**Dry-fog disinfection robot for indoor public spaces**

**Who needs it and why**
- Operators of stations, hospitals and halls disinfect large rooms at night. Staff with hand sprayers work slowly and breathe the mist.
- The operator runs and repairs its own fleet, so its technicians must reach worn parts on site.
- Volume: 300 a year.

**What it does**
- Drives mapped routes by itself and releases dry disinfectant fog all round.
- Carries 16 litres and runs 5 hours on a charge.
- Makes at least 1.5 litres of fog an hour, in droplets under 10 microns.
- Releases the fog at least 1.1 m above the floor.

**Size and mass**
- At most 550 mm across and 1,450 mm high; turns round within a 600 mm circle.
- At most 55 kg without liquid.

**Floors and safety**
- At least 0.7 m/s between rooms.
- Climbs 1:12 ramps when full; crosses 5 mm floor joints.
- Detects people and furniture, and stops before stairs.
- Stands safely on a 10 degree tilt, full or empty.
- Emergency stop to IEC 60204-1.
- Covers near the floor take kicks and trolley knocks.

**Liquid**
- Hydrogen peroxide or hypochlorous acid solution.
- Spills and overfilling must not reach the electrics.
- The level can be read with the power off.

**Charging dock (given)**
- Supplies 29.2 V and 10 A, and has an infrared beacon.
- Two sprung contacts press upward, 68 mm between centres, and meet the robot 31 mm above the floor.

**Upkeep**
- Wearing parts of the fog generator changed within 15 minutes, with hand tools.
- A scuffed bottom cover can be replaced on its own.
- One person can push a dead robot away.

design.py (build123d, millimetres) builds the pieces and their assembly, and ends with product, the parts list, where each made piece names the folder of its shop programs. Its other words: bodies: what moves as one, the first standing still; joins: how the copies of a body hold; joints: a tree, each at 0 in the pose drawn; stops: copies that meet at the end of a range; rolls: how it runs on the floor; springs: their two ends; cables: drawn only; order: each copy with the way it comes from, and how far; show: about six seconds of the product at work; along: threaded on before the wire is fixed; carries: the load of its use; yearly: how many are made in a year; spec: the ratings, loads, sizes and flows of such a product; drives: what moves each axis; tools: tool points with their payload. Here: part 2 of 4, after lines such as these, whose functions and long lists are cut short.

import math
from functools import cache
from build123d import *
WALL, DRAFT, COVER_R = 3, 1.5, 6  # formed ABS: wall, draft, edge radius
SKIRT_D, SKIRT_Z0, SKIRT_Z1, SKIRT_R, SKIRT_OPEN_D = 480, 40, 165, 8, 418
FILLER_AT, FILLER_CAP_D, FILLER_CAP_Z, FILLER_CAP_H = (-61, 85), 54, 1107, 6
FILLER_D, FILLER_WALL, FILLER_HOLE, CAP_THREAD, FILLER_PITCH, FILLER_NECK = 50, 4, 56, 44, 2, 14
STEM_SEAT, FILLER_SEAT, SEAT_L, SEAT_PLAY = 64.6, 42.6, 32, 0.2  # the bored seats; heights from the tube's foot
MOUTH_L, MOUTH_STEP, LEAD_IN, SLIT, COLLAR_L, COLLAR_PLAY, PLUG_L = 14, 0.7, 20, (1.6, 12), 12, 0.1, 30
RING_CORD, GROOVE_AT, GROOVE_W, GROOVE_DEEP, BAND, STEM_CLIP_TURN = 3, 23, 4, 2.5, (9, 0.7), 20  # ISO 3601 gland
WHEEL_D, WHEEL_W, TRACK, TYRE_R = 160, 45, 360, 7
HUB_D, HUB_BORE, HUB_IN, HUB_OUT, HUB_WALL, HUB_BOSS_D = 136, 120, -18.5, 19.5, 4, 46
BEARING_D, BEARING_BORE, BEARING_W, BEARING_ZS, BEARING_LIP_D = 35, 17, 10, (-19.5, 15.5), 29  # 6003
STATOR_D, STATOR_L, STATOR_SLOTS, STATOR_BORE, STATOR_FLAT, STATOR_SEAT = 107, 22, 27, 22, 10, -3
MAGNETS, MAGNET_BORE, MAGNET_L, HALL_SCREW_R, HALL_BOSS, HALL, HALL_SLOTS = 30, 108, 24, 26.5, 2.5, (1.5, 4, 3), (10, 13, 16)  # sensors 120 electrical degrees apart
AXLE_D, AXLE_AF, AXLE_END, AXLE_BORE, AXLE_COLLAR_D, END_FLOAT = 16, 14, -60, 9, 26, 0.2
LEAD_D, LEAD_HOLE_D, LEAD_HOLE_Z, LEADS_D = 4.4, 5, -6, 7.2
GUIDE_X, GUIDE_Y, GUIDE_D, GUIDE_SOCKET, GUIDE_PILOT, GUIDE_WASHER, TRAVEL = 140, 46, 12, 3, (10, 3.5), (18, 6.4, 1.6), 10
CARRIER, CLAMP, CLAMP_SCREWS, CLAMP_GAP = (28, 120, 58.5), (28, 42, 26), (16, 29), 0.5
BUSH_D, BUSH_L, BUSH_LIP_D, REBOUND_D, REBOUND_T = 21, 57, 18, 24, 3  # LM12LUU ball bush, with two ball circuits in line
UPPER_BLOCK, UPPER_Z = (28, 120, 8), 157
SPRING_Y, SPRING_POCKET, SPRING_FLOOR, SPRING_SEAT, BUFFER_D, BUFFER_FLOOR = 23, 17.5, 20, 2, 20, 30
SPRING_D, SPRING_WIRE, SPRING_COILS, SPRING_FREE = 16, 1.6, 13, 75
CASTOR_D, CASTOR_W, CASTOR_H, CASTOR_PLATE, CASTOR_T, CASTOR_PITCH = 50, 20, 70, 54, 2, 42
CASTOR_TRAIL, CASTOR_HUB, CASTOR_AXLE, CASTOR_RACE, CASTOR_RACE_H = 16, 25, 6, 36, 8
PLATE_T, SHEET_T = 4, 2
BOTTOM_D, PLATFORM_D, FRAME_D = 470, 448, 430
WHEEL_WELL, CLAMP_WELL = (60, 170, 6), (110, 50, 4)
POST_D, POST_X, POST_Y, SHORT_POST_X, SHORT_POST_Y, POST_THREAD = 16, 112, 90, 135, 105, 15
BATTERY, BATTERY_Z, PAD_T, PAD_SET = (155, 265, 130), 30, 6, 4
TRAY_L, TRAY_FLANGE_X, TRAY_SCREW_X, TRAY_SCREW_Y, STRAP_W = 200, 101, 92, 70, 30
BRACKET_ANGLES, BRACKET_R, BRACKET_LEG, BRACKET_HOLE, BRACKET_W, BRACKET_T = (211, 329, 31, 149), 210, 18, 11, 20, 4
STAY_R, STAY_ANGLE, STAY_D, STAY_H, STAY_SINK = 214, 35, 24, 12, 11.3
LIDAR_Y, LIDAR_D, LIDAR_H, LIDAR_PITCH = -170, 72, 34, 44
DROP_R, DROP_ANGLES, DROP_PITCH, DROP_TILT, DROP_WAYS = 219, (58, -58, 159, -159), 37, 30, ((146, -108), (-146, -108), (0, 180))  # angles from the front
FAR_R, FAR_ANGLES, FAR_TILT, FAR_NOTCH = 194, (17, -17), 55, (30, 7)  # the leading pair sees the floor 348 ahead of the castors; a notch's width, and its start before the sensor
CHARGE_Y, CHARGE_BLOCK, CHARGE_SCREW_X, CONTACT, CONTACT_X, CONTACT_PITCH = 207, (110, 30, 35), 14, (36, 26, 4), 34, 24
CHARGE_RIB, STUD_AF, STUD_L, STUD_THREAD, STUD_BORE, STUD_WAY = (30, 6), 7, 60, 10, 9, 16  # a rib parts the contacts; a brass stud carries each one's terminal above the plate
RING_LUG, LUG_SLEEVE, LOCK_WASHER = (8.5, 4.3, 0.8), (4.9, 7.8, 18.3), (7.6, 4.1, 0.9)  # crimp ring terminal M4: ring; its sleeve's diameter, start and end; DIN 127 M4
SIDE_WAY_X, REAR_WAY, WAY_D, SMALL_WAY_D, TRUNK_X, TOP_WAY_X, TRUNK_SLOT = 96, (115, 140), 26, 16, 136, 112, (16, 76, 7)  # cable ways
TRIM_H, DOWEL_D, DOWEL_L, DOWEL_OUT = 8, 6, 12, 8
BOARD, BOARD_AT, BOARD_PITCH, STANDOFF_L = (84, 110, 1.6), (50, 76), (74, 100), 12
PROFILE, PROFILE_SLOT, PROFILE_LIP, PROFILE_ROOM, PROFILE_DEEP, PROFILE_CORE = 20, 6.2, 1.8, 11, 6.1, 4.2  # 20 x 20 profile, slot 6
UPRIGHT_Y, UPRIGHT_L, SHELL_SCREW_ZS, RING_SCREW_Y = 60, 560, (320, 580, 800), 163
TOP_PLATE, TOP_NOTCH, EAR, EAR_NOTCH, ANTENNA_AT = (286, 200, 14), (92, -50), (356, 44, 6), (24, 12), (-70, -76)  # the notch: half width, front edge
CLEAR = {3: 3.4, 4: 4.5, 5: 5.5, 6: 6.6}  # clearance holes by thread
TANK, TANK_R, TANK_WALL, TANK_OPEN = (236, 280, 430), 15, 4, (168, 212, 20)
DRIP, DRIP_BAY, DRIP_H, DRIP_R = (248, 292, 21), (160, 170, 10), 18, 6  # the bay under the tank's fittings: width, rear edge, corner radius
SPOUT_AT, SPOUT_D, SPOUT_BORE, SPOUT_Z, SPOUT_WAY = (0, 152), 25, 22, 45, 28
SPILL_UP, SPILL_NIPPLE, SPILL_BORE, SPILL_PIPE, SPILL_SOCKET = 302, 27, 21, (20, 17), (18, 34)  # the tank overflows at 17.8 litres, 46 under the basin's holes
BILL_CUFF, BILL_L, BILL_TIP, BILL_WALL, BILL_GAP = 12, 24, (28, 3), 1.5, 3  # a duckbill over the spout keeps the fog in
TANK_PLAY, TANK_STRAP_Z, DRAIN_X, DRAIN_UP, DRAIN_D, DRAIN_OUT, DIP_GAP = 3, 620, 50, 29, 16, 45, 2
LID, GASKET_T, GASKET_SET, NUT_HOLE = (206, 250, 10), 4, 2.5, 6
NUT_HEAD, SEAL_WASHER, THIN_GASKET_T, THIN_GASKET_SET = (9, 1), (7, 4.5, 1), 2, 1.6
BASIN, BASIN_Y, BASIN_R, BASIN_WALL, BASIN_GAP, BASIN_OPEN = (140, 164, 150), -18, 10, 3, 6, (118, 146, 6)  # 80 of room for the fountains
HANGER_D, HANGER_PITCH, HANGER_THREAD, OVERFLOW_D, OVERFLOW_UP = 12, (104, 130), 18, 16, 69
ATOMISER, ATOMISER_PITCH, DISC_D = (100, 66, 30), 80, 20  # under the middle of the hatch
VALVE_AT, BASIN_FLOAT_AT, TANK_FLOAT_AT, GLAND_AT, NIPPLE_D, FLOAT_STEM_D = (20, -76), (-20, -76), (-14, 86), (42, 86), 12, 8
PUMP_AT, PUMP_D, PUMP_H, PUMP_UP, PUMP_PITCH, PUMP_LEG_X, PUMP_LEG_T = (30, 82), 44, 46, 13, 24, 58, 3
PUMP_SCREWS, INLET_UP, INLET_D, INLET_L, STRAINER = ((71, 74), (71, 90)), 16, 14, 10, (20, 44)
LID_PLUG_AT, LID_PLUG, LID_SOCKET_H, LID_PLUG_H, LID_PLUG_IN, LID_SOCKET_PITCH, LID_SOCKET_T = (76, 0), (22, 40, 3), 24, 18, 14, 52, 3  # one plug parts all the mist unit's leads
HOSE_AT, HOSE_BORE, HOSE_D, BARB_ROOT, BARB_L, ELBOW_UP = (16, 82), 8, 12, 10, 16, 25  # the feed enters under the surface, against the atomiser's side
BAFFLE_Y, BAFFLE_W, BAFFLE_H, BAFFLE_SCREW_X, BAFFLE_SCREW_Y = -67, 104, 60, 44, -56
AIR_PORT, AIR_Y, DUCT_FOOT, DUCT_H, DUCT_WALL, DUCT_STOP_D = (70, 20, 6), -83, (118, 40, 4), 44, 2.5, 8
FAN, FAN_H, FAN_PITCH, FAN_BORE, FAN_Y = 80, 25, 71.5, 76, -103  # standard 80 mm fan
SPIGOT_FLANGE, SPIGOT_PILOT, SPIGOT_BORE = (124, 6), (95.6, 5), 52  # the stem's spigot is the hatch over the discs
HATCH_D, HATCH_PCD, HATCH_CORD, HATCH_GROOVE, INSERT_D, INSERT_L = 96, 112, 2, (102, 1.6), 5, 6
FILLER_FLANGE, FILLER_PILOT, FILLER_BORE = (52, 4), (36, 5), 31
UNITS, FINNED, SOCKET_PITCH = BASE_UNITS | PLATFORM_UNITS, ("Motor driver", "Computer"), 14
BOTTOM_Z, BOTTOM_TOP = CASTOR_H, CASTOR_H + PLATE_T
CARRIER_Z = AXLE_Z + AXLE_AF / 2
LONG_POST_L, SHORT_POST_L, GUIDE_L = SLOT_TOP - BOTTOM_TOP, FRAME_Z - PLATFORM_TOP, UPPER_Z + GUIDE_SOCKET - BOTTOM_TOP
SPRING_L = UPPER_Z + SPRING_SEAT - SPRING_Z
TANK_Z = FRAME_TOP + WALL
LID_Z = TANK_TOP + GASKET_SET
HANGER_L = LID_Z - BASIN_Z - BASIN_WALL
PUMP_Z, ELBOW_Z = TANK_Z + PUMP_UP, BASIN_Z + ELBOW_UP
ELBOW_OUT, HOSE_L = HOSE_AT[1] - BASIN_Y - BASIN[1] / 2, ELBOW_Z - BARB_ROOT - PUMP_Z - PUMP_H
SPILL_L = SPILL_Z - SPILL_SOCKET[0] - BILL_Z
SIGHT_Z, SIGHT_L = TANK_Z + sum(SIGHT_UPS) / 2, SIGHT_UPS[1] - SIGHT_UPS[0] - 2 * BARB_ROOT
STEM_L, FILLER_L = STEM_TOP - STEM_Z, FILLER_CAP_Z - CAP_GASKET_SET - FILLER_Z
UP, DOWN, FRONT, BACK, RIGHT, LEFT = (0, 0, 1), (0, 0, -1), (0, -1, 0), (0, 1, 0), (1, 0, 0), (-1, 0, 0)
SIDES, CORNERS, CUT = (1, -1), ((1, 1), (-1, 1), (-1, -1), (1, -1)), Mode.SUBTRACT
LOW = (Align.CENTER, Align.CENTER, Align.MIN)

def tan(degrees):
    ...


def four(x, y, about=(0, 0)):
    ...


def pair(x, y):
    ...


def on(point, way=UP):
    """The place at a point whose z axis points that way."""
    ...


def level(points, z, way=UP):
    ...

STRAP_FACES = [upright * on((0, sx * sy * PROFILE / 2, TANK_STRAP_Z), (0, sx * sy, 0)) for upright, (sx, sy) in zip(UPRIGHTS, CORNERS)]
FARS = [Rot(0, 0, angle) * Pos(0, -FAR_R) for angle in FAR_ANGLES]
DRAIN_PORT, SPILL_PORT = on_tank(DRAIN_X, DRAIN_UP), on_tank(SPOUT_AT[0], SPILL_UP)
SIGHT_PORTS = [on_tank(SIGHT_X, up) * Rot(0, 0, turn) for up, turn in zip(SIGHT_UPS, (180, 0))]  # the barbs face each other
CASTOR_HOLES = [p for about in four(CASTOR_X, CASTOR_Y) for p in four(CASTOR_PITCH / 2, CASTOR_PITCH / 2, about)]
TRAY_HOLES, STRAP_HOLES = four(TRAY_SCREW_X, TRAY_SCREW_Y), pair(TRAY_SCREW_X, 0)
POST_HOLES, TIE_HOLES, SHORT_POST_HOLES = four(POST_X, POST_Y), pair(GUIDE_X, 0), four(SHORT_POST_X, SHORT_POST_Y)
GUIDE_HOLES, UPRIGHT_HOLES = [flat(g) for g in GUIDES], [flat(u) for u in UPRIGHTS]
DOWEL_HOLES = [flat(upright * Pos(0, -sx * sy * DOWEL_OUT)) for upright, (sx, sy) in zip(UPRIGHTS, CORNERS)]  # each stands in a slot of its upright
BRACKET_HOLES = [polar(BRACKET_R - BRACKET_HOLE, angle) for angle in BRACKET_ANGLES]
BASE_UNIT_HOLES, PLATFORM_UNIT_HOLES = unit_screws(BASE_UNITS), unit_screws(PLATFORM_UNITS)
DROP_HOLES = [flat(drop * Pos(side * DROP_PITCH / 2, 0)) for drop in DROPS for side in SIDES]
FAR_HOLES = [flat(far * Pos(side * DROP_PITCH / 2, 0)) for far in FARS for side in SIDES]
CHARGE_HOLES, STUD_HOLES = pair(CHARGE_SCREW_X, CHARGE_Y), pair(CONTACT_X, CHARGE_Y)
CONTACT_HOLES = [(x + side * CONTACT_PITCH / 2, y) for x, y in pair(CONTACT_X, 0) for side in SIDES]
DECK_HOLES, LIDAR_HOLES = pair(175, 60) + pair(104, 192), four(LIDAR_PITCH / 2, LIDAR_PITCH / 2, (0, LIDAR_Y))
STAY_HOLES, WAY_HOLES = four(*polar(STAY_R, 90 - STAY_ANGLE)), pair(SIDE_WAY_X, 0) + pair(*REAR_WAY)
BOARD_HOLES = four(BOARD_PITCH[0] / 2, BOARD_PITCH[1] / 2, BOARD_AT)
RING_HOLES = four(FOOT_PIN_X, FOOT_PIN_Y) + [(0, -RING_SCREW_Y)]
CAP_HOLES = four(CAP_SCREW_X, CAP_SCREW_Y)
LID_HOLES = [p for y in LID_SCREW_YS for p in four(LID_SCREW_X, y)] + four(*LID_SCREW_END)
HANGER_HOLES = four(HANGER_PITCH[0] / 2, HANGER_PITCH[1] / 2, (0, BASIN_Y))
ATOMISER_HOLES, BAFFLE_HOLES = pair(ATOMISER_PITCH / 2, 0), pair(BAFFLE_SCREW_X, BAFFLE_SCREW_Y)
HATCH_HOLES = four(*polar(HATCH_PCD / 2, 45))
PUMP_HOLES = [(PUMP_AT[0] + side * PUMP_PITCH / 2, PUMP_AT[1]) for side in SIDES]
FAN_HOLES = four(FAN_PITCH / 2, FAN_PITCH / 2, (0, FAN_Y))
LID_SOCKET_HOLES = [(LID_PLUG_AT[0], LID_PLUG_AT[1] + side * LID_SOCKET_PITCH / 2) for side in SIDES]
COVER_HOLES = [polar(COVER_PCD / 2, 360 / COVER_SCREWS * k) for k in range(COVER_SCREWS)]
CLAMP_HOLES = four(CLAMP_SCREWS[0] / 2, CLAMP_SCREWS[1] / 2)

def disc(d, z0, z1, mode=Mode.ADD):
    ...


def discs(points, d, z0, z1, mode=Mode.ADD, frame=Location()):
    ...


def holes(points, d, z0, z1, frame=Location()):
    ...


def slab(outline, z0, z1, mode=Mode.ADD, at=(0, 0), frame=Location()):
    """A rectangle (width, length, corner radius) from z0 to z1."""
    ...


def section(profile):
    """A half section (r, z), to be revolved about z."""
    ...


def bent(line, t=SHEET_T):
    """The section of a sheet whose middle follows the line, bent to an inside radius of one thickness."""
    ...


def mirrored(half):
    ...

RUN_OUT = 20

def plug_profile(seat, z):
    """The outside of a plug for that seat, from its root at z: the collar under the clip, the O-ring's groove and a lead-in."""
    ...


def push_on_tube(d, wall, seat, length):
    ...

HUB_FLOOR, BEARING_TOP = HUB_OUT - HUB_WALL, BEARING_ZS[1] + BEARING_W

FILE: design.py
HUB_TOP, COVER_Z, BEARING_SEAT = BEARING_TOP + 3, HUB_IN - HUB_WALL, (BEARING_D - 0.02) / 2  # the seats are N7
HUB_OUTSIDE = [(HUB_D / 2 - 0.5, HUB_IN), (HUB_D / 2, HUB_IN + 0.5), (HUB_D / 2, HUB_OUT - 1), (HUB_D / 2 - 1, HUB_OUT), (HUB_BOSS_D / 2 + 4, HUB_OUT), (HUB_BOSS_D / 2 - 1, HUB_TOP)]
HUB_INSIDE = [(HUB_BORE / 2 + 0.5, HUB_IN), (HUB_BORE / 2, HUB_IN + 0.5), (HUB_BORE / 2, MAGNET_L / 2), (HUB_BORE / 2 - 3, MAGNET_L / 2), (HUB_BORE / 2 - 3, HUB_FLOOR),
              (BEARING_D / 2 + 0.5, HUB_FLOOR), (BEARING_SEAT, HUB_FLOOR + 0.5), (BEARING_SEAT, BEARING_TOP), (BEARING_LIP_D / 2, BEARING_TOP)]


def make_hub_shell():
    with BuildPart() as shell:
        revolve(section([*HUB_OUTSIDE, (0, HUB_TOP), (0, BEARING_TOP + 1), (BEARING_LIP_D / 2, BEARING_TOP + 1), *HUB_INSIDE[::-1]]), Axis.Z)
        holes(COVER_HOLES, 4, HUB_IN, HUB_IN + 13)
    return shell.part


COVER_TOP, ENCODER_Z = BEARING_ZS[0] + BEARING_W, -15.5
COVER_OUTSIDE = [(HUB_D / 2 - 0.3, COVER_Z), (HUB_D / 2 - 0.3, HUB_IN), (HUB_BORE / 2 - 0.02, HUB_IN), (HUB_BORE / 2 - 0.02, HUB_IN + 1.5), (HUB_BORE / 2 - 0.5, HUB_IN + 2), (HUB_BOSS_D / 2 + 2, HUB_IN + 2),
                 (HUB_BOSS_D / 2 + 2, ENCODER_Z), (HUB_BOSS_D / 2, ENCODER_Z), (HUB_BOSS_D / 2, COVER_TOP - 0.5), (HUB_BOSS_D / 2 - 0.5, COVER_TOP)]
COVER_INSIDE = [(BEARING_D / 2 + 0.5, COVER_TOP), (BEARING_SEAT, COVER_TOP - 0.5), (BEARING_SEAT, BEARING_ZS[0]), (BEARING_LIP_D / 2, BEARING_ZS[0]), (BEARING_LIP_D / 2, COVER_Z)]


def make_hub_cover():
    with BuildPart() as cover:
        revolve(section(COVER_OUTSIDE + COVER_INSIDE), Axis.Z)
        holes(COVER_HOLES, CLEAR[4], COVER_Z, HUB_IN)
    return cover.part


# The outer rings turn under the load and are pressed in; the inner rings slide on h6 seats, with end float. The stator is keyed and bonded
AXLE_SEAT, STATOR_FIT, AXLE_FLAT_Z, AXLE_SHOULDER = (BEARING_BORE - 0.01) / 2, (STATOR_BORE - 0.05) / 2, GUIDE_X - TRACK / 2, BEARING_ZS[1] - END_FLOAT
AXLE_INBOARD = [(AXLE_D / 2 - 0.5, AXLE_END), (AXLE_D / 2, AXLE_END + 0.5), (AXLE_D / 2, COVER_Z - 1), (AXLE_SEAT, COVER_Z + 1), (AXLE_SEAT, COVER_TOP), (STATOR_BORE / 2, COVER_TOP), (STATOR_BORE / 2, COVER_TOP + 0.5), (AXLE_COLLAR_D / 2, COVER_TOP + 0.5)]
AXLE_OUTBOARD = [(AXLE_COLLAR_D / 2, STATOR_SEAT), (STATOR_FIT, STATOR_SEAT), (STATOR_FIT, AXLE_SHOULDER - 0.5), (STATOR_FIT - 0.5, AXLE_SHOULDER), (AXLE_SEAT, AXLE_SHOULDER), (AXLE_SEAT, BEARING_TOP - 0.5), (AXLE_SEAT - 0.5, BEARING_TOP)]
AXLE_FLAT_L, AXLE_BORE_END = CARRIER[0] + 0.2, STATOR_SEAT + 1


def make_axle():
    with BuildPart() as axle:
        revolve(section([(0, AXLE_END), *AXLE_INBOARD, *AXLE_OUTBOARD, (0, BEARING_TOP)]), Axis.Z)
        for side in SIDES:  # the clamp's flats
            slab((AXLE_D, AXLE_D, 0), AXLE_FLAT_Z - AXLE_FLAT_L / 2, AXLE_FLAT_Z + AXLE_FLAT_L / 2, CUT, (side * (AXLE_AF + AXLE_D) / 2, 0))
        slab((AXLE_D, AXLE_D, 0), STATOR_SEAT + 1, HUB_FLOOR, CUT, (STATOR_FLAT + AXLE_D / 2, 0))  # the stator's flat
        disc(AXLE_BORE, AXLE_END, AXLE_BORE_END, CUT)  # the lead's way
        holes([(0, 0)], LEAD_HOLE_D, -AXLE_COLLAR_D, AXLE_COLLAR_D, on((0, 0, LEAD_HOLE_Z), RIGHT))  # phases above, sensor lead below
    return axle.part


def make_axle_grommet():
    with BuildPart() as grommet:
        disc(AXLE_BORE + 4, AXLE_END - 2, AXLE_END)
        disc(AXLE_BORE + 0.3, AXLE_END, AXLE_END + 6)
        disc(LEADS_D, AXLE_END - 2, AXLE_END + 6, CUT)
    return grommet.part


def make_tyre():
    with BuildPart() as tyre:
        with BuildSketch(Plane.XZ) as half:
            Polygon((HUB_D / 2 + 0.05, -WHEEL_W / 2), (WHEEL_D / 2, -WHEEL_W / 2), (WHEEL_D / 2, WHEEL_W / 2), (HUB_D / 2 + 0.05, WHEEL_W / 2), align=None)
            fillet(half.vertices().group_by(Axis.X)[-1], TYRE_R)
        revolve(axis=Axis.Z)
    return tyre.part


HALL_HOLES, HALL_TOP = [(0, HALL_SCREW_R), (0, -HALL_SCREW_R)], STATOR_SEAT - HALL_BOSS
HALL_Z = HALL_TOP - BOARD[2]
HALLS = [Rot(0, 0, (slot + 0.5) * 360 / STATOR_SLOTS) * Pos(STATOR_D / 2 - HALL[0] / 2 - 0.2, 0, -STATOR_L / 2) for slot in HALL_SLOTS]  # between the tooth tips, at the air gap


def make_stator():
    with BuildPart() as stator:
        with BuildSketch(Plane.XY.offset(-STATOR_L / 2)):
            Circle(STATOR_D / 2)
            with PolarLocations(STATOR_D / 2, STATOR_SLOTS, 180 / STATOR_SLOTS):
                Rectangle(8, 2.5, mode=CUT)
        extrude(amount=STATOR_L)
        with PolarLocations(STATOR_D / 2 - 11, STATOR_SLOTS):  # the coils' heads
            Box(14, 7, STATOR_L + 6)
        disc(62, -STATOR_L, STATOR_SEAT, CUT)
        disc(62, STATOR_SEAT + 4, STATOR_L, CUT)
        disc(34, STATOR_SEAT, STATOR_L / 2)
        disc(STATOR_BORE, -STATOR_L, STATOR_L, CUT)
        slab((3, 12, 0), STATOR_SEAT + 1.5, STATOR_L / 2, at=(STATOR_FLAT + 1.52, 0))
        discs(HALL_HOLES, 7, HALL_TOP, STATOR_SEAT)
        holes(HALL_HOLES, 3, HALL_TOP, STATOR_L)
        for place in HALLS:
            slab((2 * HALL[0], HALL[1] + 0.1, 0), 0, HALL[2], CUT, (HALL[0] / 2, 0), place)
    return stator.part


def make_hall_sensor():
    with BuildPart() as sensor:
        slab((*HALL[:2], 0), 0, HALL[2])
    return sensor.part


def make_magnet_ring():
    with BuildPart() as ring:
        with BuildSketch(Plane.XY.offset(-MAGNET_L / 2)):
            Circle(HUB_BORE / 2 - 0.03)
            Circle(MAGNET_BORE / 2, mode=CUT)
            with PolarLocations(MAGNET_BORE / 2, MAGNETS):
                Rectangle(6, 1.2, mode=CUT)
        extrude(amount=MAGNET_L)
    return ring.part


def make_hall_board():  # gathers the Hall sensors' leads, and shields the phase leads from the turning encoder ring
    with BuildPart() as board:
        disc(60, HALL_Z, HALL_TOP)
        disc(38, HALL_Z, HALL_TOP, CUT)
        holes(HALL_HOLES, 3.2, HALL_Z, HALL_TOP)
        slab((5, 6, 0), HALL_Z - 2, HALL_Z, at=(HALL_SCREW_R - 1.5, 0))  # the encoder's chip
    return board.part


def make_encoder_ring():
    with BuildPart() as ring:
        disc(HUB_BOSS_D + 8, ENCODER_Z, ENCODER_Z + 5)
        disc(HUB_BOSS_D + 0.06, ENCODER_Z, ENCODER_Z + 5, CUT)
    return ring.part


def make_bearing_ring(bore, outside):
    with BuildPart() as ring:
        disc(outside, 0, BEARING_W)
        disc(bore, 0, BEARING_W, CUT)
        chamfer(ring.edges().filter_by(GeomType.CIRCLE), 0.3)
    return ring.part


# ---- Suspension
SLIDE_HOLES, SPRING_HOLES = [(0, GUIDE_Y), (0, -GUIDE_Y)], [(0, SPRING_Y), (0, -SPRING_Y)]
BLOCK_R, CARRIER_THREAD, CLAMP_SLOT = 4, 14, (AXLE_D + 0.2, AXLE_AF - CLAMP_GAP)
BUSH_SEAT, BUSH_LIP, GUIDE_SEAT = BUSH_D + 0.03, CARRIER[2] - BUSH_L, GUIDE_D + 0.05  # the bushes are set in with retaining compound
CARRIER_POCKETS = [(SLIDE_HOLES, BUSH_SEAT, BUSH_LIP), (SPRING_HOLES, SPRING_POCKET, SPRING_FLOOR), ([(0, 0)], BUFFER_D + 2, BUFFER_FLOOR)]  # places, diameter, floor


def make_carrier():
    with BuildPart() as carrier:
        slab((*CARRIER[:2], 0), 0, CARRIER[2])
        for points, d, floor in CARRIER_POCKETS:
            holes(points, d, floor, CARRIER[2])
        chamfer(carrier.edges().filter_by(GeomType.CIRCLE).group_by(Axis.Z)[-1], 0.5)
        holes(SLIDE_HOLES, BUSH_LIP_D, 0, BUSH_LIP)
        holes(CLAMP_HOLES, 5, 0, CARRIER_THREAD)
    return carrier.part


def make_axle_clamp():
    with BuildPart() as clamp:
        slab((*CLAMP[:2], BLOCK_R), -CLAMP[2], 0)
        slab((2 * CLAMP[0], CLAMP_SLOT[0], 0), -CLAMP_SLOT[1], 0, CUT)
        holes(CLAMP_HOLES, CLEAR[5], -CLAMP[2], 0)
    return clamp.part


def make_upper_block():
    with BuildPart() as block:
        slab((*UPPER_BLOCK[:2], BLOCK_R), 0, UPPER_BLOCK[2])
        holes(SLIDE_HOLES, GUIDE_SEAT, 0, GUIDE_SOCKET)
        chamfer(block.edges().filter_by(GeomType.CIRCLE).filter_by(lambda e: e.is_closed).group_by(Axis.Z)[0], 0.4)
        holes(SPRING_HOLES, SPRING_POCKET, 0, SPRING_SEAT)
        holes([*SLIDE_HOLES, (0, 0)], CLEAR[6], 0, UPPER_BLOCK[2])
    return block.part


def make_rod(d, length, thread, depth):
    """A post or hanger, tapped at both ends."""
    with BuildPart() as rod:
        disc(d, 0, length)
        chamfer(rod.edges().filter_by(GeomType.CIRCLE), 0.5)
        disc(thread, 0, depth, CUT)
        disc(thread, length - depth, length, CUT)
    return rod.part


PILOT_R = (GUIDE_PILOT[0] - 0.02) / 2  # it stands in a reamed hole of the bottom plate
GUIDE_FOOT = [(PILOT_R - 0.4, -GUIDE_PILOT[1]), (PILOT_R, 0.4 - GUIDE_PILOT[1]), (PILOT_R, 0), (GUIDE_D / 2, 0)]


def make_guide():
    with BuildPart() as guide:
        revolve(section([(0, -GUIDE_PILOT[1]), *GUIDE_FOOT, (GUIDE_D / 2, GUIDE_L - 0.5), (GUIDE_D / 2 - 0.5, GUIDE_L), (0, GUIDE_L)]), Axis.Z)
        disc(6, -GUIDE_PILOT[1], POST_THREAD + 3 - GUIDE_PILOT[1], CUT)
        disc(6, GUIDE_L - POST_THREAD - 3, GUIDE_L, CUT)
    return guide.part


def make_long_post():
    return make_rod(POST_D, LONG_POST_L, 6, POST_THREAD + 3)


def make_short_post():
    return make_rod(POST_D, SHORT_POST_L, 6, POST_THREAD + 3)


def make_tube(d, bore, length):
    with BuildPart() as tube:
        disc(d, 0, length)
        disc(bore, 0, length, CUT)
    return tube.part


def make_spring():
    return make_tube(SPRING_D, SPRING_D - 2 * SPRING_WIRE, SPRING_L)


def make_rebound_washer():
    return make_tube(REBOUND_D, GUIDE_D - 0.4, REBOUND_T)


def make_ball_bush():
    with BuildPart() as bush:
        disc(BUSH_D, 0, BUSH_L)
        chamfer(bush.edges().filter_by(GeomType.CIRCLE), 0.4)
        for z in (5.5, BUSH_L - 6.8):  # grooves for retaining rings
            disc(BUSH_D, z, z + 1.3, CUT)
            disc(BUSH_D - 1, z, z + 1.3)
        disc(GUIDE_D + 0.04, 0, BUSH_L, CUT)
    return bush.part


BUFFER_L, BUFFER_STUD = UPPER_Z - CARRIER_Z - BUFFER_FLOOR - TRAVEL, 18


def make_buffer():
    with BuildPart() as buffer:
        disc(BUFFER_D, -BUFFER_L, 0)
        fillet(buffer.edges().group_by(Axis.Z)[0], 3)
        disc(6, 0, BUFFER_STUD)
    return buffer.part


CASTOR_AXIS = on((-CASTOR_TRAIL, 0, CASTOR_D / 2 - CASTOR_H), BACK)


def make_castor_plate():
    floor = 2 * CASTOR_T + CASTOR_RACE_H
    with BuildPart() as plate:
        slab((CASTOR_PLATE, CASTOR_PLATE, 5), -CASTOR_T, 0)
        holes(four(CASTOR_PITCH / 2, CASTOR_PITCH / 2), CLEAR[5], -CASTOR_T, 0)
        with Locations((0, 0, -CASTOR_T)):  # upper ball race
            Cone(0.36 * CASTOR_RACE, 0.46 * CASTOR_RACE, 0.45 * CASTOR_RACE_H, rotation=(180, 0, 0), align=LOW)
        disc(CASTOR_AXLE + 2, -floor - 0.2, -CASTOR_T)  # king pin, riveted under the fork
        disc(CASTOR_AXLE + 5, -floor - 2, -floor - 0.2)
    return plate.part


def make_castor_fork():
    top = -CASTOR_T - CASTOR_RACE_H
    with BuildPart() as fork:
        with BuildSketch(Plane.YZ):
            with Locations((0, top - CASTOR_H)):
                RectangleRounded(CASTOR_HUB + 2 * CASTOR_T, 2 * CASTOR_H, 2.5 * CASTOR_T)
                RectangleRounded(CASTOR_HUB, 2 * CASTOR_H - 2 * CASTOR_T, 1.5 * CASTOR_T, mode=CUT)
        extrude(amount=2 * CASTOR_D, both=True)
        with BuildSketch(Plane.XZ):
            x, z = -CASTOR_TRAIL, CASTOR_D / 2 - CASTOR_H
            Polygon((x - 8, z - 3), (x - 3, z - 8), (x + 6, z - 7), (CASTOR_RACE / 2, top - CASTOR_RACE_H), (CASTOR_RACE / 2, top), (-CASTOR_RACE / 2, top), align=None)
        extrude(amount=CASTOR_D, both=True, mode=Mode.INTERSECT)
        with Locations((0, 0, top)):  # lower ball race
            Cone(CASTOR_RACE / 2, 0.46 * CASTOR_RACE, CASTOR_RACE_H / 2, align=LOW)
        disc(CASTOR_AXLE + 2.2, top - CASTOR_RACE_H, 0, CUT)
        discs([(0, 0)], CASTOR_AXLE, -CASTOR_HUB / 2 - 3, CASTOR_HUB / 2 + 3, frame=CASTOR_AXIS)
    return fork.part


def make_castor_wheel():
    with BuildPart() as wheel:
        discs([(0, 0)], CASTOR_D, -CASTOR_W / 2, CASTOR_W / 2, frame=CASTOR_AXIS)
        fillet(wheel.edges().filter_by(GeomType.CIRCLE), 3)
        for side in SIDES:
            holes([(0, 0)], 0.66 * CASTOR_D, side * CASTOR_W / 2 - 6, side * CASTOR_W / 2 + 6, CASTOR_AXIS)
        discs([(0, 0)], 15, 0.2 - CASTOR_HUB / 2, CASTOR_HUB / 2 - 0.2, frame=CASTOR_AXIS)
        holes([(0, 0)], CASTOR_AXLE + 0.2, -CASTOR_HUB, CASTOR_HUB, CASTOR_AXIS)
    return wheel.part


TRAY_X = BATTERY[0] / 2 + 1 + SHEET_T / 2
BOTTOM_TAPS = {4: TRAY_HOLES + STRAP_HOLES + BASE_UNIT_HOLES, 3: DROP_HOLES}
PLATFORM_TAPS, FRAME_TAPS, TOP_TAPS = {4: DECK_HOLES + PLATFORM_UNIT_HOLES, 3: FAR_HOLES}, {4: RING_HOLES}, {4: CAP_HOLES, 6: [ANTENNA_AT]}
STANDOFF_D = 4.2


def tapped(taps, z0, z1):
    for thread, points in taps.items():
        holes(points, thread, z0, z1)


def make_bottom_plate():
    with BuildPart() as plate:
        with BuildSketch():
            Circle(BOTTOM_D / 2)
            RectangleRounded(BATTERY[0] + 3, BATTERY[1] + 3, 4, mode=CUT)
            with Locations(*pair(TRACK / 2 + 2, 0)):
                RectangleRounded(*WHEEL_WELL, mode=CUT)
            with Locations(*pair(GUIDE_X + 19, 0)):
                RectangleRounded(*CLAMP_WELL, mode=CUT)
            with Locations((SPOUT_AT[0], SPOUT_AT[1] - SPOUT_WAY / 2)):
                SlotCenterToCenter(SPOUT_WAY, SPOUT_WAY, rotation=90, mode=CUT)
        extrude(amount=PLATE_T)
        holes(POST_HOLES, CLEAR[6], 0, PLATE_T)
        holes(CASTOR_HOLES, CLEAR[5], 0, PLATE_T)
        holes(GUIDE_HOLES, GUIDE_PILOT[0], 0, PLATE_T)
        holes(CHARGE_HOLES + BRACKET_HOLES, CLEAR[4], 0, PLATE_T)
        holes(STUD_HOLES, STUD_WAY, 0, PLATE_T)
        holes(DROP_WAYS, SMALL_WAY_D, 0, PLATE_T)
        tapped(BOTTOM_TAPS, 0, PLATE_T)
    return plate.part


def make_platform():
    with BuildPart() as plate:
        disc(PLATFORM_D, 0, PLATE_T)
        for far in FARS:  # the leading drop sensors look out through these and the lidar's slot
            slab((FAR_NOTCH[0], 2 * FAR_NOTCH[0], BLOCK_R), 0, PLATE_T, CUT, (0, -FAR_NOTCH[0] - FAR_NOTCH[1]), far)
        holes(POST_HOLES + TIE_HOLES + SHORT_POST_HOLES, CLEAR[6], 0, PLATE_T)
        with Locations(*level(STAY_HOLES, 0, DOWN)):  # flush, for the lidar looks along this face
            CounterSinkHole(CLEAR[5] / 2, STAY_SINK / 2, counter_sink_angle=90)
        holes(LIDAR_HOLES, CLEAR[3], 0, PLATE_T)
        holes([(0, LIDAR_Y)], SMALL_WAY_D, 0, PLATE_T)
        holes(WAY_HOLES, WAY_D, 0, PLATE_T)
        holes([SPOUT_AT], SPOUT_WAY, 0, PLATE_T)
        holes(BOARD_HOLES, STANDOFF_D, 0, PLATE_T)
        tapped(PLATFORM_TAPS, 0, PLATE_T)
    return plate.part

def make_frame_plate():
    with BuildPart() as plate:
        disc(FRAME_D, 0, PLATE_T)
        holes(SHORT_POST_HOLES, CLEAR[6], 0, PLATE_T)
        holes(UPRIGHT_HOLES, CLEAR[5], 0, PLATE_T)
        holes(DOWEL_HOLES, DOWEL_D, 0, PLATE_T)
        holes([SPOUT_AT], SPOUT_WAY, 0, PLATE_T)
        for x, y in pair(TRUNK_X, 0):
            slab(TRUNK_SLOT, 0, PLATE_T, CUT, (x, y))
        tapped(FRAME_TAPS, 0, PLATE_T)
    return plate.part


def make_top_plate():  # open to the rear, so that a hand reaches the hatch and the pipes follow the tank
    with BuildPart() as plate:
        with BuildSketch():
            RectangleRounded(*TOP_PLATE)
            RectangleRounded(*EAR)
            with Locations((0, TOP_NOTCH[1])):
                RectangleRounded(2 * TOP_NOTCH[0], TOP_PLATE[1], TOP_PLATE[2], align=(Align.CENTER, Align.MIN), mode=CUT)
        extrude(amount=PLATE_T)
        holes(UPRIGHT_HOLES, CLEAR[5], 0, PLATE_T)
        for x, y in pair(TOP_WAY_X, 0):
            slab(TRUNK_SLOT, 0, PLATE_T, CUT, (x, y))
        tapped(TOP_TAPS, 0, PLATE_T)
    return plate.part


TRAY_LINE = mirrored([(TRAY_X, BATTERY_Z - SHEET_T / 2), (TRAY_X, BOTTOM_Z - SHEET_T / 2), (TRAY_FLANGE_X, BOTTOM_Z - SHEET_T / 2)])
STRAP_Z = BATTERY_Z + BATTERY[2] + PAD_SET
STRAP_LINE = mirrored([(TRAY_X, STRAP_Z + SHEET_T / 2), (TRAY_X, BOTTOM_TOP + SHEET_T / 2), (TRAY_FLANGE_X, BOTTOM_TOP + SHEET_T / 2)])
BRACKET_H = SKIRT_Z1 - WALL - BOTTOM_TOP
BRACKET_LINE = [(-BRACKET_LEG, BRACKET_T / 2), (0, BRACKET_T / 2), (0, BRACKET_H - BRACKET_T / 2), (BRACKET_LEG, BRACKET_H - BRACKET_T / 2)]


def make_battery_tray():  # hangs under the bottom plate, so that the battery comes out downward
    with BuildPart() as tray:
        extrude(Plane.XZ * bent(TRAY_LINE), amount=TRAY_L / 2, both=True)
        holes(TRAY_HOLES + STRAP_HOLES, CLEAR[4], BOTTOM_Z - SHEET_T, BOTTOM_Z)
    return tray.part


def make_battery_strap():
    with BuildPart() as strap:
        extrude(Plane.XZ * bent(STRAP_LINE), amount=STRAP_W / 2, both=True)
        holes(STRAP_HOLES, CLEAR[4], BOTTOM_TOP, BOTTOM_TOP + SHEET_T)
    return strap.part


def make_pad():
    with BuildPart() as pad:
        slab((140, STRAP_W - 2, 3), 0, PAD_T)
    return pad.part


def make_skirt_bracket():
    with BuildPart() as bracket:
        extrude(Plane.XZ * bent(BRACKET_LINE, BRACKET_T), amount=BRACKET_W / 2, both=True)
        holes([(-BRACKET_HOLE, 0)], 4, 0, BRACKET_T)
        holes([(BRACKET_HOLE, 0)], 4, BRACKET_H - BRACKET_T, BRACKET_H)
    return bracket.part


def make_ring_stay():  # backs the sonar ring's lower edge against kicks
    with BuildPart() as stay:
        disc(STAY_D, 0, STAY_H)
        chamfer(stay.edges().filter_by(GeomType.CIRCLE).sort_by(Axis.Z)[-1], 2)
        disc(5, 0, STAY_H, CUT)
    return stay.part


def make_charge_block():
    _, width, height = CHARGE_BLOCK
    with BuildPart() as block:
        slab((*CHARGE_BLOCK[:2], 0), -height, 0)
        slab((CHARGE_RIB[0], width, 0), -height - CHARGE_RIB[1], -height)
        holes(pair(CHARGE_SCREW_X, 0), 4, -16, 0)
        holes(CONTACT_HOLES, 4, -height, 16 - height)
        holes(pair(CONTACT_X, 0), STUD_BORE, -height, 0)
    return block.part


CONTACT_SINKS, CONTACT_SINK = [(0, 0), *pair(CONTACT_PITCH / 2, 0)], 9  # the middle screw draws the stud onto the contact's back


def make_charge_contact():
    with BuildPart() as contact:
        slab((*CONTACT[:2], 4), 0, CONTACT[2])
        with Locations(*level(CONTACT_SINKS, CONTACT[2])):
            CounterSinkHole(CLEAR[4] / 2, CONTACT_SINK / 2, counter_sink_angle=90)
    return contact.part


def make_contact_stud():
    with BuildPart() as stud:
        disc(1.18 * STUD_AF, 0, STUD_L)
        chamfer(stud.edges().filter_by(GeomType.CIRCLE), 0.08 * STUD_AF)
        with BuildSketch():
            RegularPolygon(STUD_AF / 2, 6, major_radius=False, rotation=30)
        extrude(amount=STUD_L, mode=Mode.INTERSECT)
        disc(4, 0, STUD_THREAD, CUT)
        disc(4, STUD_L - STUD_THREAD, STUD_L, CUT)
    return stud.part


LUG_BARREL = on((0, 0, 2), RIGHT)


def make_ring_terminal():
    (d, hole, t), (sleeve, start, end) = RING_LUG, LUG_SLEEVE
    with BuildPart() as lug:
        disc(d, 0, t)
        slab((start + 1, 3.4, 0), 0, t, at=((start + 1) / 2, 0))
        disc(hole, 0, t, CUT)
        discs([(0, 0)], sleeve, start, end, frame=LUG_BARREL)
        holes([(0, 0)], sleeve - 1.6, start + 4, end, LUG_BARREL)
    return lug.part


def profile_outline():
    """One side of the profile with its slot, turned four times."""
    half, lip, floor, mouth = PROFILE / 2, PROFILE / 2 - PROFILE_LIP, PROFILE / 2 - PROFILE_DEEP, PROFILE_SLOT / 2
    flank = [(floor, floor - 1.1), (PROFILE_ROOM / 2 + 1.1, PROFILE_ROOM / 2), (lip, PROFILE_ROOM / 2), (lip, mouth), (half, mouth), (half, half - 1)]
    side = [(x, -y) for x, y in flank[::-1]] + flank
    return [p for turn in (lambda x, y: (x, y), lambda x, y: (-y, x), lambda x, y: (-x, -y), lambda x, y: (y, -x)) for p in (turn(*q) for q in side)]


def make_upright():
    with BuildPart() as upright:
        with BuildSketch():
            Polygon(*profile_outline(), align=None)
            Circle(PROFILE_CORE / 2, mode=CUT)
        extrude(amount=UPRIGHT_L)
        disc(5, 0, POST_THREAD, CUT)
        disc(5, UPRIGHT_L - POST_THREAD, UPRIGHT_L, CUT)
    return upright.part


def make_slot_nut():
    """For the 6 mm slot of a 20 x 20 profile; its shoulders bear on z = 0 and the slot runs along y. A sprung ball on the slot's floor keeps it where it is set."""
    with BuildPart() as nut:
        with BuildSketch(Plane.XZ.offset(5)):
            Polygon(*mirrored([(2.9, 1), (2.9, 0), (5, 0), (5, -1.6), (3.4, -3.2)]), align=None)
        extrude(amount=15, dir=BACK)
        with Locations((0, 6.5, PROFILE_LIP - PROFILE_DEEP + 1.5)):
            Sphere(1.5)
        disc(5, -4, 1, CUT)
    return nut.part


def make_dowel():
    with BuildPart() as dowel:
        disc(DOWEL_D, 0, DOWEL_L)
        chamfer(dowel.edges().filter_by(GeomType.CIRCLE), 0.6)
    return dowel.part


@cache
def vessel(size, radius, off=0):
    with BuildPart() as body:
        with Locations((0, 0, off)):
            Box(*(v - 2 * off for v in size), align=LOW)
        fillet(body.edges(), radius - off)
    return body.part


TANK_BORES = [(DRAIN_PORT, DRAIN_D + 0.5), (SPILL_PORT, SPILL_NIPPLE + 0.5), *((port, NIPPLE_D + 0.2) for port in SIGHT_PORTS)]


def make_tank():
    with BuildPart() as tank:
        add(vessel(TANK, TANK_R))
        add(vessel(TANK, TANK_R, TANK_WALL), mode=CUT)
        slab(TANK_OPEN, TANK[2] - TANK_R, TANK[2], CUT)
        holes(LID_HOLES, NUT_HOLE, TANK[2] - TANK_R, TANK[2])
        for port, d in TANK_BORES:
            holes([(0, 0)], d, -2 * TANK_WALL, 0, port)
    return tank.part


BASIN_BORES = [(HANGER_HOLES + ATOMISER_HOLES, CLEAR[4]), ([VALVE_AT], NIPPLE_D + 0.2), ([BASIN_FLOAT_AT], FLOAT_STEM_D + 0.2)]
ELBOW = on((HOSE_AT[0], BASIN_Y + BASIN[1] / 2, ELBOW_UP), BACK)
OVERFLOWS = [on((side * BASIN[0] / 2, BASIN_Y, OVERFLOW_UP), (side, 0, 0)) for side in SIDES]  # they keep 30 mm over the discs, and 43 at the pump's 4 L/min


def basin_body(off=0):
    return vessel(BASIN, BASIN_R, off).translate((0, BASIN_Y, 0))


def make_basin():
    with BuildPart() as basin:
        add(basin_body())
        add(basin_body(BASIN_WALL), mode=CUT)
        slab(BASIN_OPEN, BASIN[2] - BASIN_R, BASIN[2], CUT, (0, BASIN_Y))
        for points, d in BASIN_BORES:
            holes(points, d, 0, BASIN_R)
        holes([(0, 0)], NIPPLE_D + 0.2, -2 * BASIN_WALL, 0, ELBOW)
        for place in OVERFLOWS:
            holes([(0, 0)], OVERFLOW_D, -2 * BASIN_WALL, 0, place)
    return basin.part


@cache
def drip_body(off=0):
    with BuildPart() as body:
        with BuildSketch(Plane.XY.offset(off)) as plan:
            RectangleRounded(DRIP[0] - 2 * off, DRIP[1] - 2 * off, DRIP[2] - off)
            RectangleRounded(DRIP_BAY[0] - 2 * off, DRIP_BAY[1] - off, DRIP_BAY[2] - off, align=(Align.CENTER, Align.MIN))
            fillet([plan.vertices().sort_by_distance(corner)[0] for corner in pair(DRIP_BAY[0] / 2 - off, DRIP[1] / 2 - off)], DRIP_BAY[2] + off)
        extrude(amount=DRIP_H + RUN_OUT, taper=-DRAFT)
        fillet(body.edges().group_by(Axis.Z)[0], DRIP_R - off)
    return body.part


def make_drip_tray():
    with BuildPart() as tray:
        add(drip_body())
        add(drip_body(WALL), mode=CUT)
        split(bisect_by=Plane.XY.offset(DRIP_H), keep=Keep.BOTTOM)
        holes([SPOUT_AT], SPOUT_D, 0, 2 * WALL)
    return tray.part


SPOUT_L = TANK_Z - SPOUT_Z


def make_spout():  # leads the overflow and what the tray catches past the electrics, to the floor
    return make_tube(SPOUT_D, SPOUT_BORE, SPOUT_L)


def make_overflow_pipe():
    return make_tube(*SPILL_PIPE, SPILL_L)


def make_sight_tube():
    return make_tube(HOSE_D, HOSE_BORE, SIGHT_L)


TANK_STRAP_Y, TANK_STRAP_X = TANK[1] / 2 + PAD_SET, TANK[0] / 2 + TANK_PLAY + SHEET_T / 2
TAB = STRAP_FACES[0] * Pos(0, 0, SHEET_T / 2)
TANK_STRAP_LINE = mirrored([(TANK_STRAP_X, TANK_STRAP_Y + SHEET_T / 2), *((x, TAB.position.Y + (x - TAB.position.X) * tan(DRAFT)) for x in (TANK_STRAP_X, TAB.position.X + 8))])


def make_tank_strap():
    with BuildPart() as strap:
        extrude(Pos(0, 0, TANK_STRAP_Z) * bent(TANK_STRAP_LINE), amount=STRAP_W / 2, both=True)
        for face in STRAP_FACES[:2]:
            holes([(0, 0)], CLEAR[5], -1, 2 * SHEET_T, face)
    return strap.part


GLAND_D, GLAND_PITCH = 16, 1.5
LID_BORES = [(LID_HOLES + HANGER_HOLES + BAFFLE_HOLES + list(PUMP_SCREWS), CLEAR[4]), ([TANK_FLOAT_AT], FLOAT_STEM_D + 0.2)]
LID_R, FILLER_PORT, LID_INSERTS, INSERT_DEEP = 10, FILLER_PILOT[0] + 0.2, HATCH_HOLES + LID_SOCKET_HOLES, INSERT_L + 1.5


def make_lid():
    with BuildPart() as lid:
        slab((*LID[:2], LID_R), 0, LID[2])
        slab(AIR_PORT, 0, LID[2], CUT, (0, AIR_Y))
        disc(HATCH_D, 0, LID[2], CUT)
        disc(HATCH_GROOVE[0], LID[2] - HATCH_GROOVE[1], LID[2], CUT)
        holes(LID_INSERTS, INSERT_D, LID[2] - INSERT_DEEP, LID[2])
        for points, d in LID_BORES + [([FILLER_AT], FILLER_PORT), ([GLAND_AT], GLAND_D)]:
            holes(points, d, 0, LID[2])
    return lid.part


def make_lid_gasket():  # soft closed-cell EPDM, which follows the tank's rim between the screws; the spacers set its squeeze
    with BuildPart() as gasket:
        slab((*LID[:2], LID_R), 0, GASKET_T)
        slab(TANK_OPEN, 0, GASKET_T, CUT)
        holes(LID_HOLES, NUT_HEAD[0] + 0.6, 0, GASKET_T)
    return gasket.part


def pilot_profile(pilot, flange):
    r, length = pilot[0] / 2, pilot[1]
    return [(r - 0.5, -length), (r, 0.5 - length), (r, 0), (flange[0] / 2, 0)]


def spigot(pilot, flange, seat, bore):
    with BuildPart() as body:
        revolve(section([(bore / 2, -pilot[1]), *pilot_profile(pilot, flange), (flange[0] / 2, flange[1]), *plug_profile(seat, flange[1]), (bore / 2, flange[1] + PLUG_L)]), Axis.Z)
    return body.part


def make_spigot():  # with the stem lifted, four screws free it, and the discs are cleaned or changed from above
    with BuildPart() as hatch:
        add(spigot(SPIGOT_PILOT, SPIGOT_FLANGE, STEM_SEAT, SPIGOT_BORE))
        holes(HATCH_HOLES, CLEAR[4], 0, SPIGOT_FLANGE[1])
    return hatch.part


def make_filler_spigot():
    return spigot(FILLER_PILOT, FILLER_FLANGE, FILLER_SEAT, FILLER_BORE)


def make_filler_pipe():
    with BuildPart() as pipe:
        add(push_on_tube(FILLER_D, FILLER_WALL, FILLER_SEAT, FILLER_L))
        disc(CAP_THREAD, FILLER_L - FILLER_NECK - 4, FILLER_L, CUT)
    return pipe.part


def make_hanger():
    return make_rod(HANGER_D, HANGER_L, 4, HANGER_THREAD + 2)


BAFFLE_LINE = [(BAFFLE_SCREW_Y + 6, -SHEET_T / 2), (BAFFLE_Y, -SHEET_T / 2), (BAFFLE_Y, -BAFFLE_H)]
PUMP_LEG_LINE = [(x, z - PUMP_LEG_T / 2) for x, z in ((PUMP_SCREWS[0][0] + 7, 0), (PUMP_LEG_X, 0), (PUMP_LEG_X, PUMP_Z - LID_Z), (PUMP_AT[0] - PUMP_D / 2, PUMP_Z - LID_Z))]


def make_baffle():
    with BuildPart() as baffle:
        extrude(Plane.YZ * bent(BAFFLE_LINE), amount=BAFFLE_W / 2, both=True)
        holes(BAFFLE_HOLES, CLEAR[4], -SHEET_T, 0)
    return baffle.part


def make_pump_leg():
    with BuildPart() as leg:
        extrude(Plane.XZ.offset(-PUMP_AT[1]) * bent(PUMP_LEG_LINE, PUMP_LEG_T), amount=STRAP_W / 2, both=True)
        holes(PUMP_SCREWS, CLEAR[4], -PUMP_LEG_T, 0)
        holes(PUMP_HOLES, CLEAR[4], PUMP_Z - LID_Z - PUMP_LEG_T, PUMP_Z - LID_Z)
    return leg.part


DUCT_HOLES = [(x, y) for x, y in HANGER_HOLES if y < BASIN_Y]


def make_fan_duct():
    def funnel(grow):
        with BuildSketch() as port:
            RectangleRounded(AIR_PORT[0] + 2 * grow, AIR_PORT[1] + 2 * grow, AIR_PORT[2] + grow)
        with BuildSketch() as mouth:
            RectangleRounded(FAN_BORE - 4 + 2 * grow, FAN_BORE - 4 + 2 * grow, 30 + grow)
        return [Pos(0, AIR_Y, DUCT_FOOT[2]) * port.sketch, Pos(0, FAN_Y, DUCT_H - 8) * mouth.sketch]

    with BuildPart() as duct:
        slab(DUCT_FOOT, 0, DUCT_FOOT[2], at=(0, AIR_Y))
        loft(funnel(DUCT_WALL), ruled=True)
        slab((FAN, FAN, 4), DUCT_H - 8, DUCT_H, at=(0, FAN_Y))
        loft(funnel(0), ruled=True, mode=CUT)
        slab(AIR_PORT, 0, DUCT_FOOT[2], CUT, (0, AIR_Y))
        slab((FAN_BORE - 4, FAN_BORE - 4, 30), DUCT_H - 8, DUCT_H, CUT, (0, FAN_Y))
        discs(DUCT_HOLES, DUCT_STOP_D, -THIN_GASKET_SET, 0)  # they set the gasket's squeeze
        holes(DUCT_HOLES, CLEAR[4], -THIN_GASKET_SET, DUCT_FOOT[2])
        holes(FAN_HOLES, 2.8, DUCT_H - 8, DUCT_H)
    return duct.part


def make_duct_gasket():
    with BuildPart() as gasket:
        slab(DUCT_FOOT, 0, THIN_GASKET_T, at=(0, AIR_Y))
        slab(AIR_PORT, 0, THIN_GASKET_T, CUT, (0, AIR_Y))
        holes(DUCT_HOLES, DUCT_STOP_D + 0.6, 0, THIN_GASKET_T)
    return gasket.part


def make_hose():
    return make_tube(HOSE_D, HOSE_BORE, HOSE_L)


def make_controller_board():
    with BuildPart() as board:
        slab((*BOARD[:2], 0), 0, BOARD[2])
        holes(four(BOARD_PITCH[0] / 2, BOARD_PITCH[1] / 2), 3.2, 0, BOARD[2])
    return board.part


# ---- Bought units
def make_unit(name):
    """A cased unit on a 4 mm flange with two screw holes, with sockets in its top, or with cooling fins and sockets in its ends."""
    (width, length, height), _, apart = UNITS[name]
    case = apart - 12
    with BuildPart() as unit:
        slab((width, length, 3), 0, PLATE_T)
        holes(pair(apart / 2, 0), CLEAR[4], 0, PLATE_T)
        slab((case, length, 2), 0, height)
        if name not in FINNED:
            with Locations((0, 0, height)), GridLocations(SOCKET_PITCH, SOCKET_PITCH, min(case // SOCKET_PITCH, 3), 2):
                Box(9, 8, 6, mode=CUT)
        else:
            with Locations((0, 0, height)), GridLocations(8, 0, int(case / 8) - 1, 1):
                Box(4, length, 8, mode=CUT)
            with Locations((0, 0, height / 2)), GridLocations(SOCKET_PITCH, length, min(int(case / SOCKET_PITCH), 6), 2):
                Box(10, 8, 7, mode=CUT)
    return unit.part


BATTERY_PLUG = UNITS["Fuse holder"][1][0][0], BATTERY[1] / 2, BATTERY_Z + BATTERY[2] - 18


def make_battery():
    with BuildPart() as battery:
        Box(*BATTERY, align=LOW)
        fillet(battery.edges(), 4)
        with Locations((BATTERY_PLUG[0], BATTERY_PLUG[1], BATTERY_PLUG[2] - BATTERY_Z)):  # the plug's socket
            Box(18, 12, 10, mode=CUT)
    return battery.part


def make_lidar():
    with BuildPart() as lidar:
        disc(LIDAR_D, -13, 0)
        disc(LIDAR_D - 8, -LIDAR_H, -13)
        fillet(lidar.edges().group_by(Axis.Z)[0], 4)
        holes(four(LIDAR_PITCH / 2, LIDAR_PITCH / 2), 3, -6, 0)
    return lidar.part


DROP_EYES = Pos(0, 0, -9) * Rot(180 - DROP_TILT, 0, 0)  # they look out under the skirt's edge
FAR_EYES = Pos(0, -4, 8) * Rot(180 - FAR_TILT, 0, 0)  # and these over the deck's


def range_sensor(flange, case, eyes):
    with BuildPart() as sensor:
        slab((DROP_PITCH + 7, 8, 3), *flange)
        slab((DROP_PITCH - 8, 13, 1), *case)
        discs(pair(8, 0), 8, 0, 6, frame=eyes)
        holes(pair(DROP_PITCH / 2, 0), 3.2, *flange)
    return sensor.part


def make_drop_sensor():
    return range_sensor((-2, 0), (-12, 0), DROP_EYES)


def make_far_drop_sensor():
    return range_sensor((0, 2), (0, 14), FAR_EYES)


def make_atomiser():
    with BuildPart() as atomiser:
        slab((*ATOMISER[:2], 10), 0, ATOMISER[2])
        with Locations((0, 0, ATOMISER[2])), GridLocations(30, 30, 3, 2):
            Cylinder(DISC_D / 2 + 3, 3)
            Cylinder(DISC_D / 2, 4, mode=CUT)
        holes(pair(ATOMISER_PITCH / 2, 0), 4, 0, 8)
    return atomiser.part


PUMP_BARB, PUMP_INLET = (HOSE_AT[0] - PUMP_AT[0], HOSE_AT[1] - PUMP_AT[1]), on((0, -PUMP_D / 2, INLET_UP), FRONT)


def make_pump():
    with BuildPart() as pump:
        disc(PUMP_D, 0, PUMP_H)
        discs([PUMP_BARB], HOSE_BORE + 0.4, PUMP_H, PUMP_H + BARB_L)
        discs([(0, 0)], INLET_D, -2, INLET_L + 2, frame=PUMP_INLET)
        disc(PUMP_D - 8, INLET_UP - 4, INLET_UP + 4, CUT)  # the impeller's room
        holes([PUMP_BARB], HOSE_BORE - 2, INLET_UP, PUMP_H + BARB_L)
        holes([(0, 0)], INLET_D - 4, -PUMP_D / 4, INLET_L + 2, PUMP_INLET)
        holes(pair(PUMP_PITCH / 2, 0), 4, 0, 8)
    return pump.part


def make_strainer():
    d, length = STRAINER
    with BuildPart() as strainer:
        disc(d, 0, length)
        disc(INLET_D - 0.06, 0, length - 2, CUT)
        with Locations((0, 0, INLET_L + 2)), PolarLocations(d / 2, 6):
            Box(d / 2, 4, length - INLET_L - 6, align=LOW, mode=CUT)
    return strainer.part


def make_hose_elbow():
    barb = on((0, 0, ELBOW_OUT), BACK)
    with BuildPart() as elbow:
        disc(NIPPLE_D, -12, 0)
        disc(NIPPLE_D + 6, 0, 4)
        slab((14, 2 * BARB_ROOT, 3), 4, ELBOW_OUT + 7)
        discs([(0, 0)], HOSE_BORE + 0.4, BARB_ROOT, BARB_ROOT + BARB_L, frame=barb)
        disc(HOSE_BORE - 1, -12, ELBOW_OUT + 4, CUT)
        holes([(0, 0)], HOSE_BORE - 2, 0, BARB_ROOT + BARB_L, barb)
    return elbow.part


def make_overflow_elbow():
    (pipe, bore), out = SPILL_PIPE, SPOUT_AT[1] - TANK[1] / 2
    leg = on((0, 0, out), BACK)
    with BuildPart() as elbow:
        disc(SPILL_NIPPLE, -14, 0)
        disc(SPILL_NIPPLE + 9, 0, 3)
        disc(SPILL_BORE + 5, 3, 2 * out)
        discs([(0, 0)], pipe + 3.6, 0, SPILL_SOCKET[1], frame=leg)
        disc(SPILL_BORE, -14, 2 * out - 3, CUT)
        holes([(0, 0)], bore, 0, SPILL_SOCKET[0], leg)
        holes([(0, 0)], pipe + 0.1, *SPILL_SOCKET, leg)
    return elbow.part


def make_duckbill():
    """Its cuff rises from z = 0 over the pipe's end; the lips below it are shut."""
    d, (width, t) = SPILL_PIPE[0], BILL_TIP

    def bill(off):
        with BuildSketch() as root:
            Circle(d / 2 + BILL_WALL - off)
        with BuildSketch() as lips:
            Ellipse(width / 2 - off, t / 2 - off / 2)
        return [root.sketch, Pos(0, 0, off - BILL_L) * lips.sketch]

    with BuildPart() as valve:
        disc(d + 2 * BILL_WALL, 0, BILL_CUFF)
        loft(bill(0), ruled=True)
        loft(bill(BILL_WALL + 0.5), ruled=True, mode=CUT)
        disc(d - 0.6, 0, BILL_CUFF, CUT)
    return valve.part


PLUG_NOSE = LID_PLUG[0] - 4, LID_PLUG[1] - 4, 2


def make_lid_socket():
    with BuildPart() as socket:
        slab((LID_PLUG[0], LID_SOCKET_PITCH + 12, LID_PLUG[2]), 0, LID_SOCKET_T)
        slab(LID_PLUG, 0, LID_SOCKET_H)
        slab(PLUG_NOSE, LID_SOCKET_H - LID_PLUG_IN, LID_SOCKET_H, CUT)
        holes([(0, side * LID_SOCKET_PITCH / 2) for side in SIDES], CLEAR[4], 0, LID_SOCKET_T)
    return socket.part


def make_lid_plug():
    with BuildPart() as plug:
        slab(LID_PLUG, 0, LID_PLUG_H)
        slab(PLUG_NOSE, -LID_PLUG_IN, 0)
    return plug.part


def make_valve():
    with BuildPart() as valve:
        disc(NIPPLE_D, 0, 9)
        slab((22, 22, 4), -24, 0)
        discs([(0, 0)], 24, 11, 42, frame=on((0, 0, -13), BACK))  # potted coil
        disc(9, -32, -24)
        disc(6, -9, 9, CUT)
        disc(6, -32, -15, CUT)
    return valve.part


def make_float_switch(length, *more):
    """Its collar seats on z = 0, with the thread below and a float at the far end of the stem; more floats sit so far along it."""
    with BuildPart() as switch:
        disc(FLOAT_STEM_D, -18, length)
        disc(16, 0, 4)
        for middle in (length - 15, *more):
            disc(22, middle - 11, middle + 11)
        disc(12, length - 2, length)
    return switch.part


def make_drain_coupling():
    with BuildPart() as coupling:
        disc(DRAIN_D, -12, 0)
        disc(10.05, -22, -12)
        disc(DRAIN_D + 8, 0, 3)
        with BuildSketch(Plane.XY.offset(3)):
            RegularPolygon(8, 6, major_radius=False)
        extrude(amount=8)
        disc(12, 11, DRAIN_OUT)
        disc(6, 16, DRAIN_OUT, CUT)
        disc(8, -22, 4, CUT)
    return coupling.part


def make_dip_tube():
    """In the coupling's frame: the drain hose siphons the tank down to its mouth."""
    leg, length = on((0, 0, -28), BACK), DRAIN_UP - TANK_WALL - DIP_GAP
    with BuildPart() as tube:
        disc(14, -35, -12)
        discs([(0, 0)], 12, 0, length, frame=leg)
        disc(10, -22, -12, CUT)
        disc(8, -32, -22, CUT)
        holes([(0, 0)], 8, 0, length, leg)
    return tube.part


def make_worm_clip(d):
    """Its screw lies along y, with the head to the rear."""
    width, t = BAND
    screw = on((d / 2 + t + 4, 0, width / 2), BACK)
    with BuildPart() as clip:
        disc(d + 2 * t, 0, width)
        slab((8 + t, 14, 2), 0, width, at=(d / 2 + t / 2 + 4, 0))
        disc(d, 0, width, CUT)
        with BuildSketch(Plane(screw).offset(7)):
            RegularPolygon(3.5, 6, major_radius=False)
        extrude(amount=6)
    return clip.part


def make_gland():
    with BuildPart() as gland:
        disc(GLAND_D, -8, 0)
        with BuildSketch():
            RegularPolygon(9.5, 6, major_radius=False)
        extrude(amount=4)
        disc(19, 4, 22)
        fillet(gland.edges().group_by(Axis.Z)[-1], 4)
        disc(9, -8, 22, CUT)
    return gland.part


def make_fan():
    with BuildPart() as fan:
        slab((FAN, FAN, 4), 0, FAN_H)
        disc(FAN_BORE, 0, FAN_H, CUT)
        holes(four(FAN_PITCH / 2, FAN_PITCH / 2), 4.4, 0, FAN_H)
        disc(32, 0, 3)
        with PolarLocations(FAN_BORE / 4 + 4, 4, 45):
            Box(FAN_BORE / 2 - 6, 4, 3, align=LOW)
        disc(4, 3, 15)
    return fan.part


def make_fan_rotor():
    with BuildPart() as rotor:
        disc(32, 4, FAN_H - 2)
        with PolarLocations(25, 7), Locations(Pos(0, 0, FAN_H / 2 + 1) * Rot(40, 0, 0)):
            Box(22, 20, 1.2)
        disc(4.1, 4, 15.1, CUT)
    return rotor.part


def make_speaker():
    with BuildPart() as speaker:
        disc(40, -3, 0)
        disc(22, -9, -3)
        disc(35, -1.5, 0, CUT)
    return speaker.part


def make_antenna():
    with BuildPart() as antenna:
        disc(6, -6, 0)
        disc(14, 0, 12)
        disc(9, 12, 110)
        fillet(antenna.edges().group_by(Axis.Z)[-1], 4)
    return antenna.part


def make_panel_part(d, depth, face):
    """A switch or socket for one panel hole: its collar on z = 0, its face sunk by so much."""
    with BuildPart() as part:
        disc(d, -depth, 0)
        disc(d + 4, 0, 2.5)
        disc(d - 4, 2.5 - face, 2.5, CUT)
    return part.part


STOP_D, STOP_COLLAR, STOP_RISE, STOP_TRAVEL, STOP_LABEL = 22, 11, 39, 5, 0.5


def make_stop_body():
    with BuildPart() as body:
        disc(29.5, 0, STOP_COLLAR)
        fillet(body.edges().group_by(Axis.Z)[-1], 1.2)
        disc(STOP_D, -13, 0)
        disc(18.3, STOP_COLLAR - STOP_TRAVEL - 1, STOP_COLLAR, CUT)
    return body.part
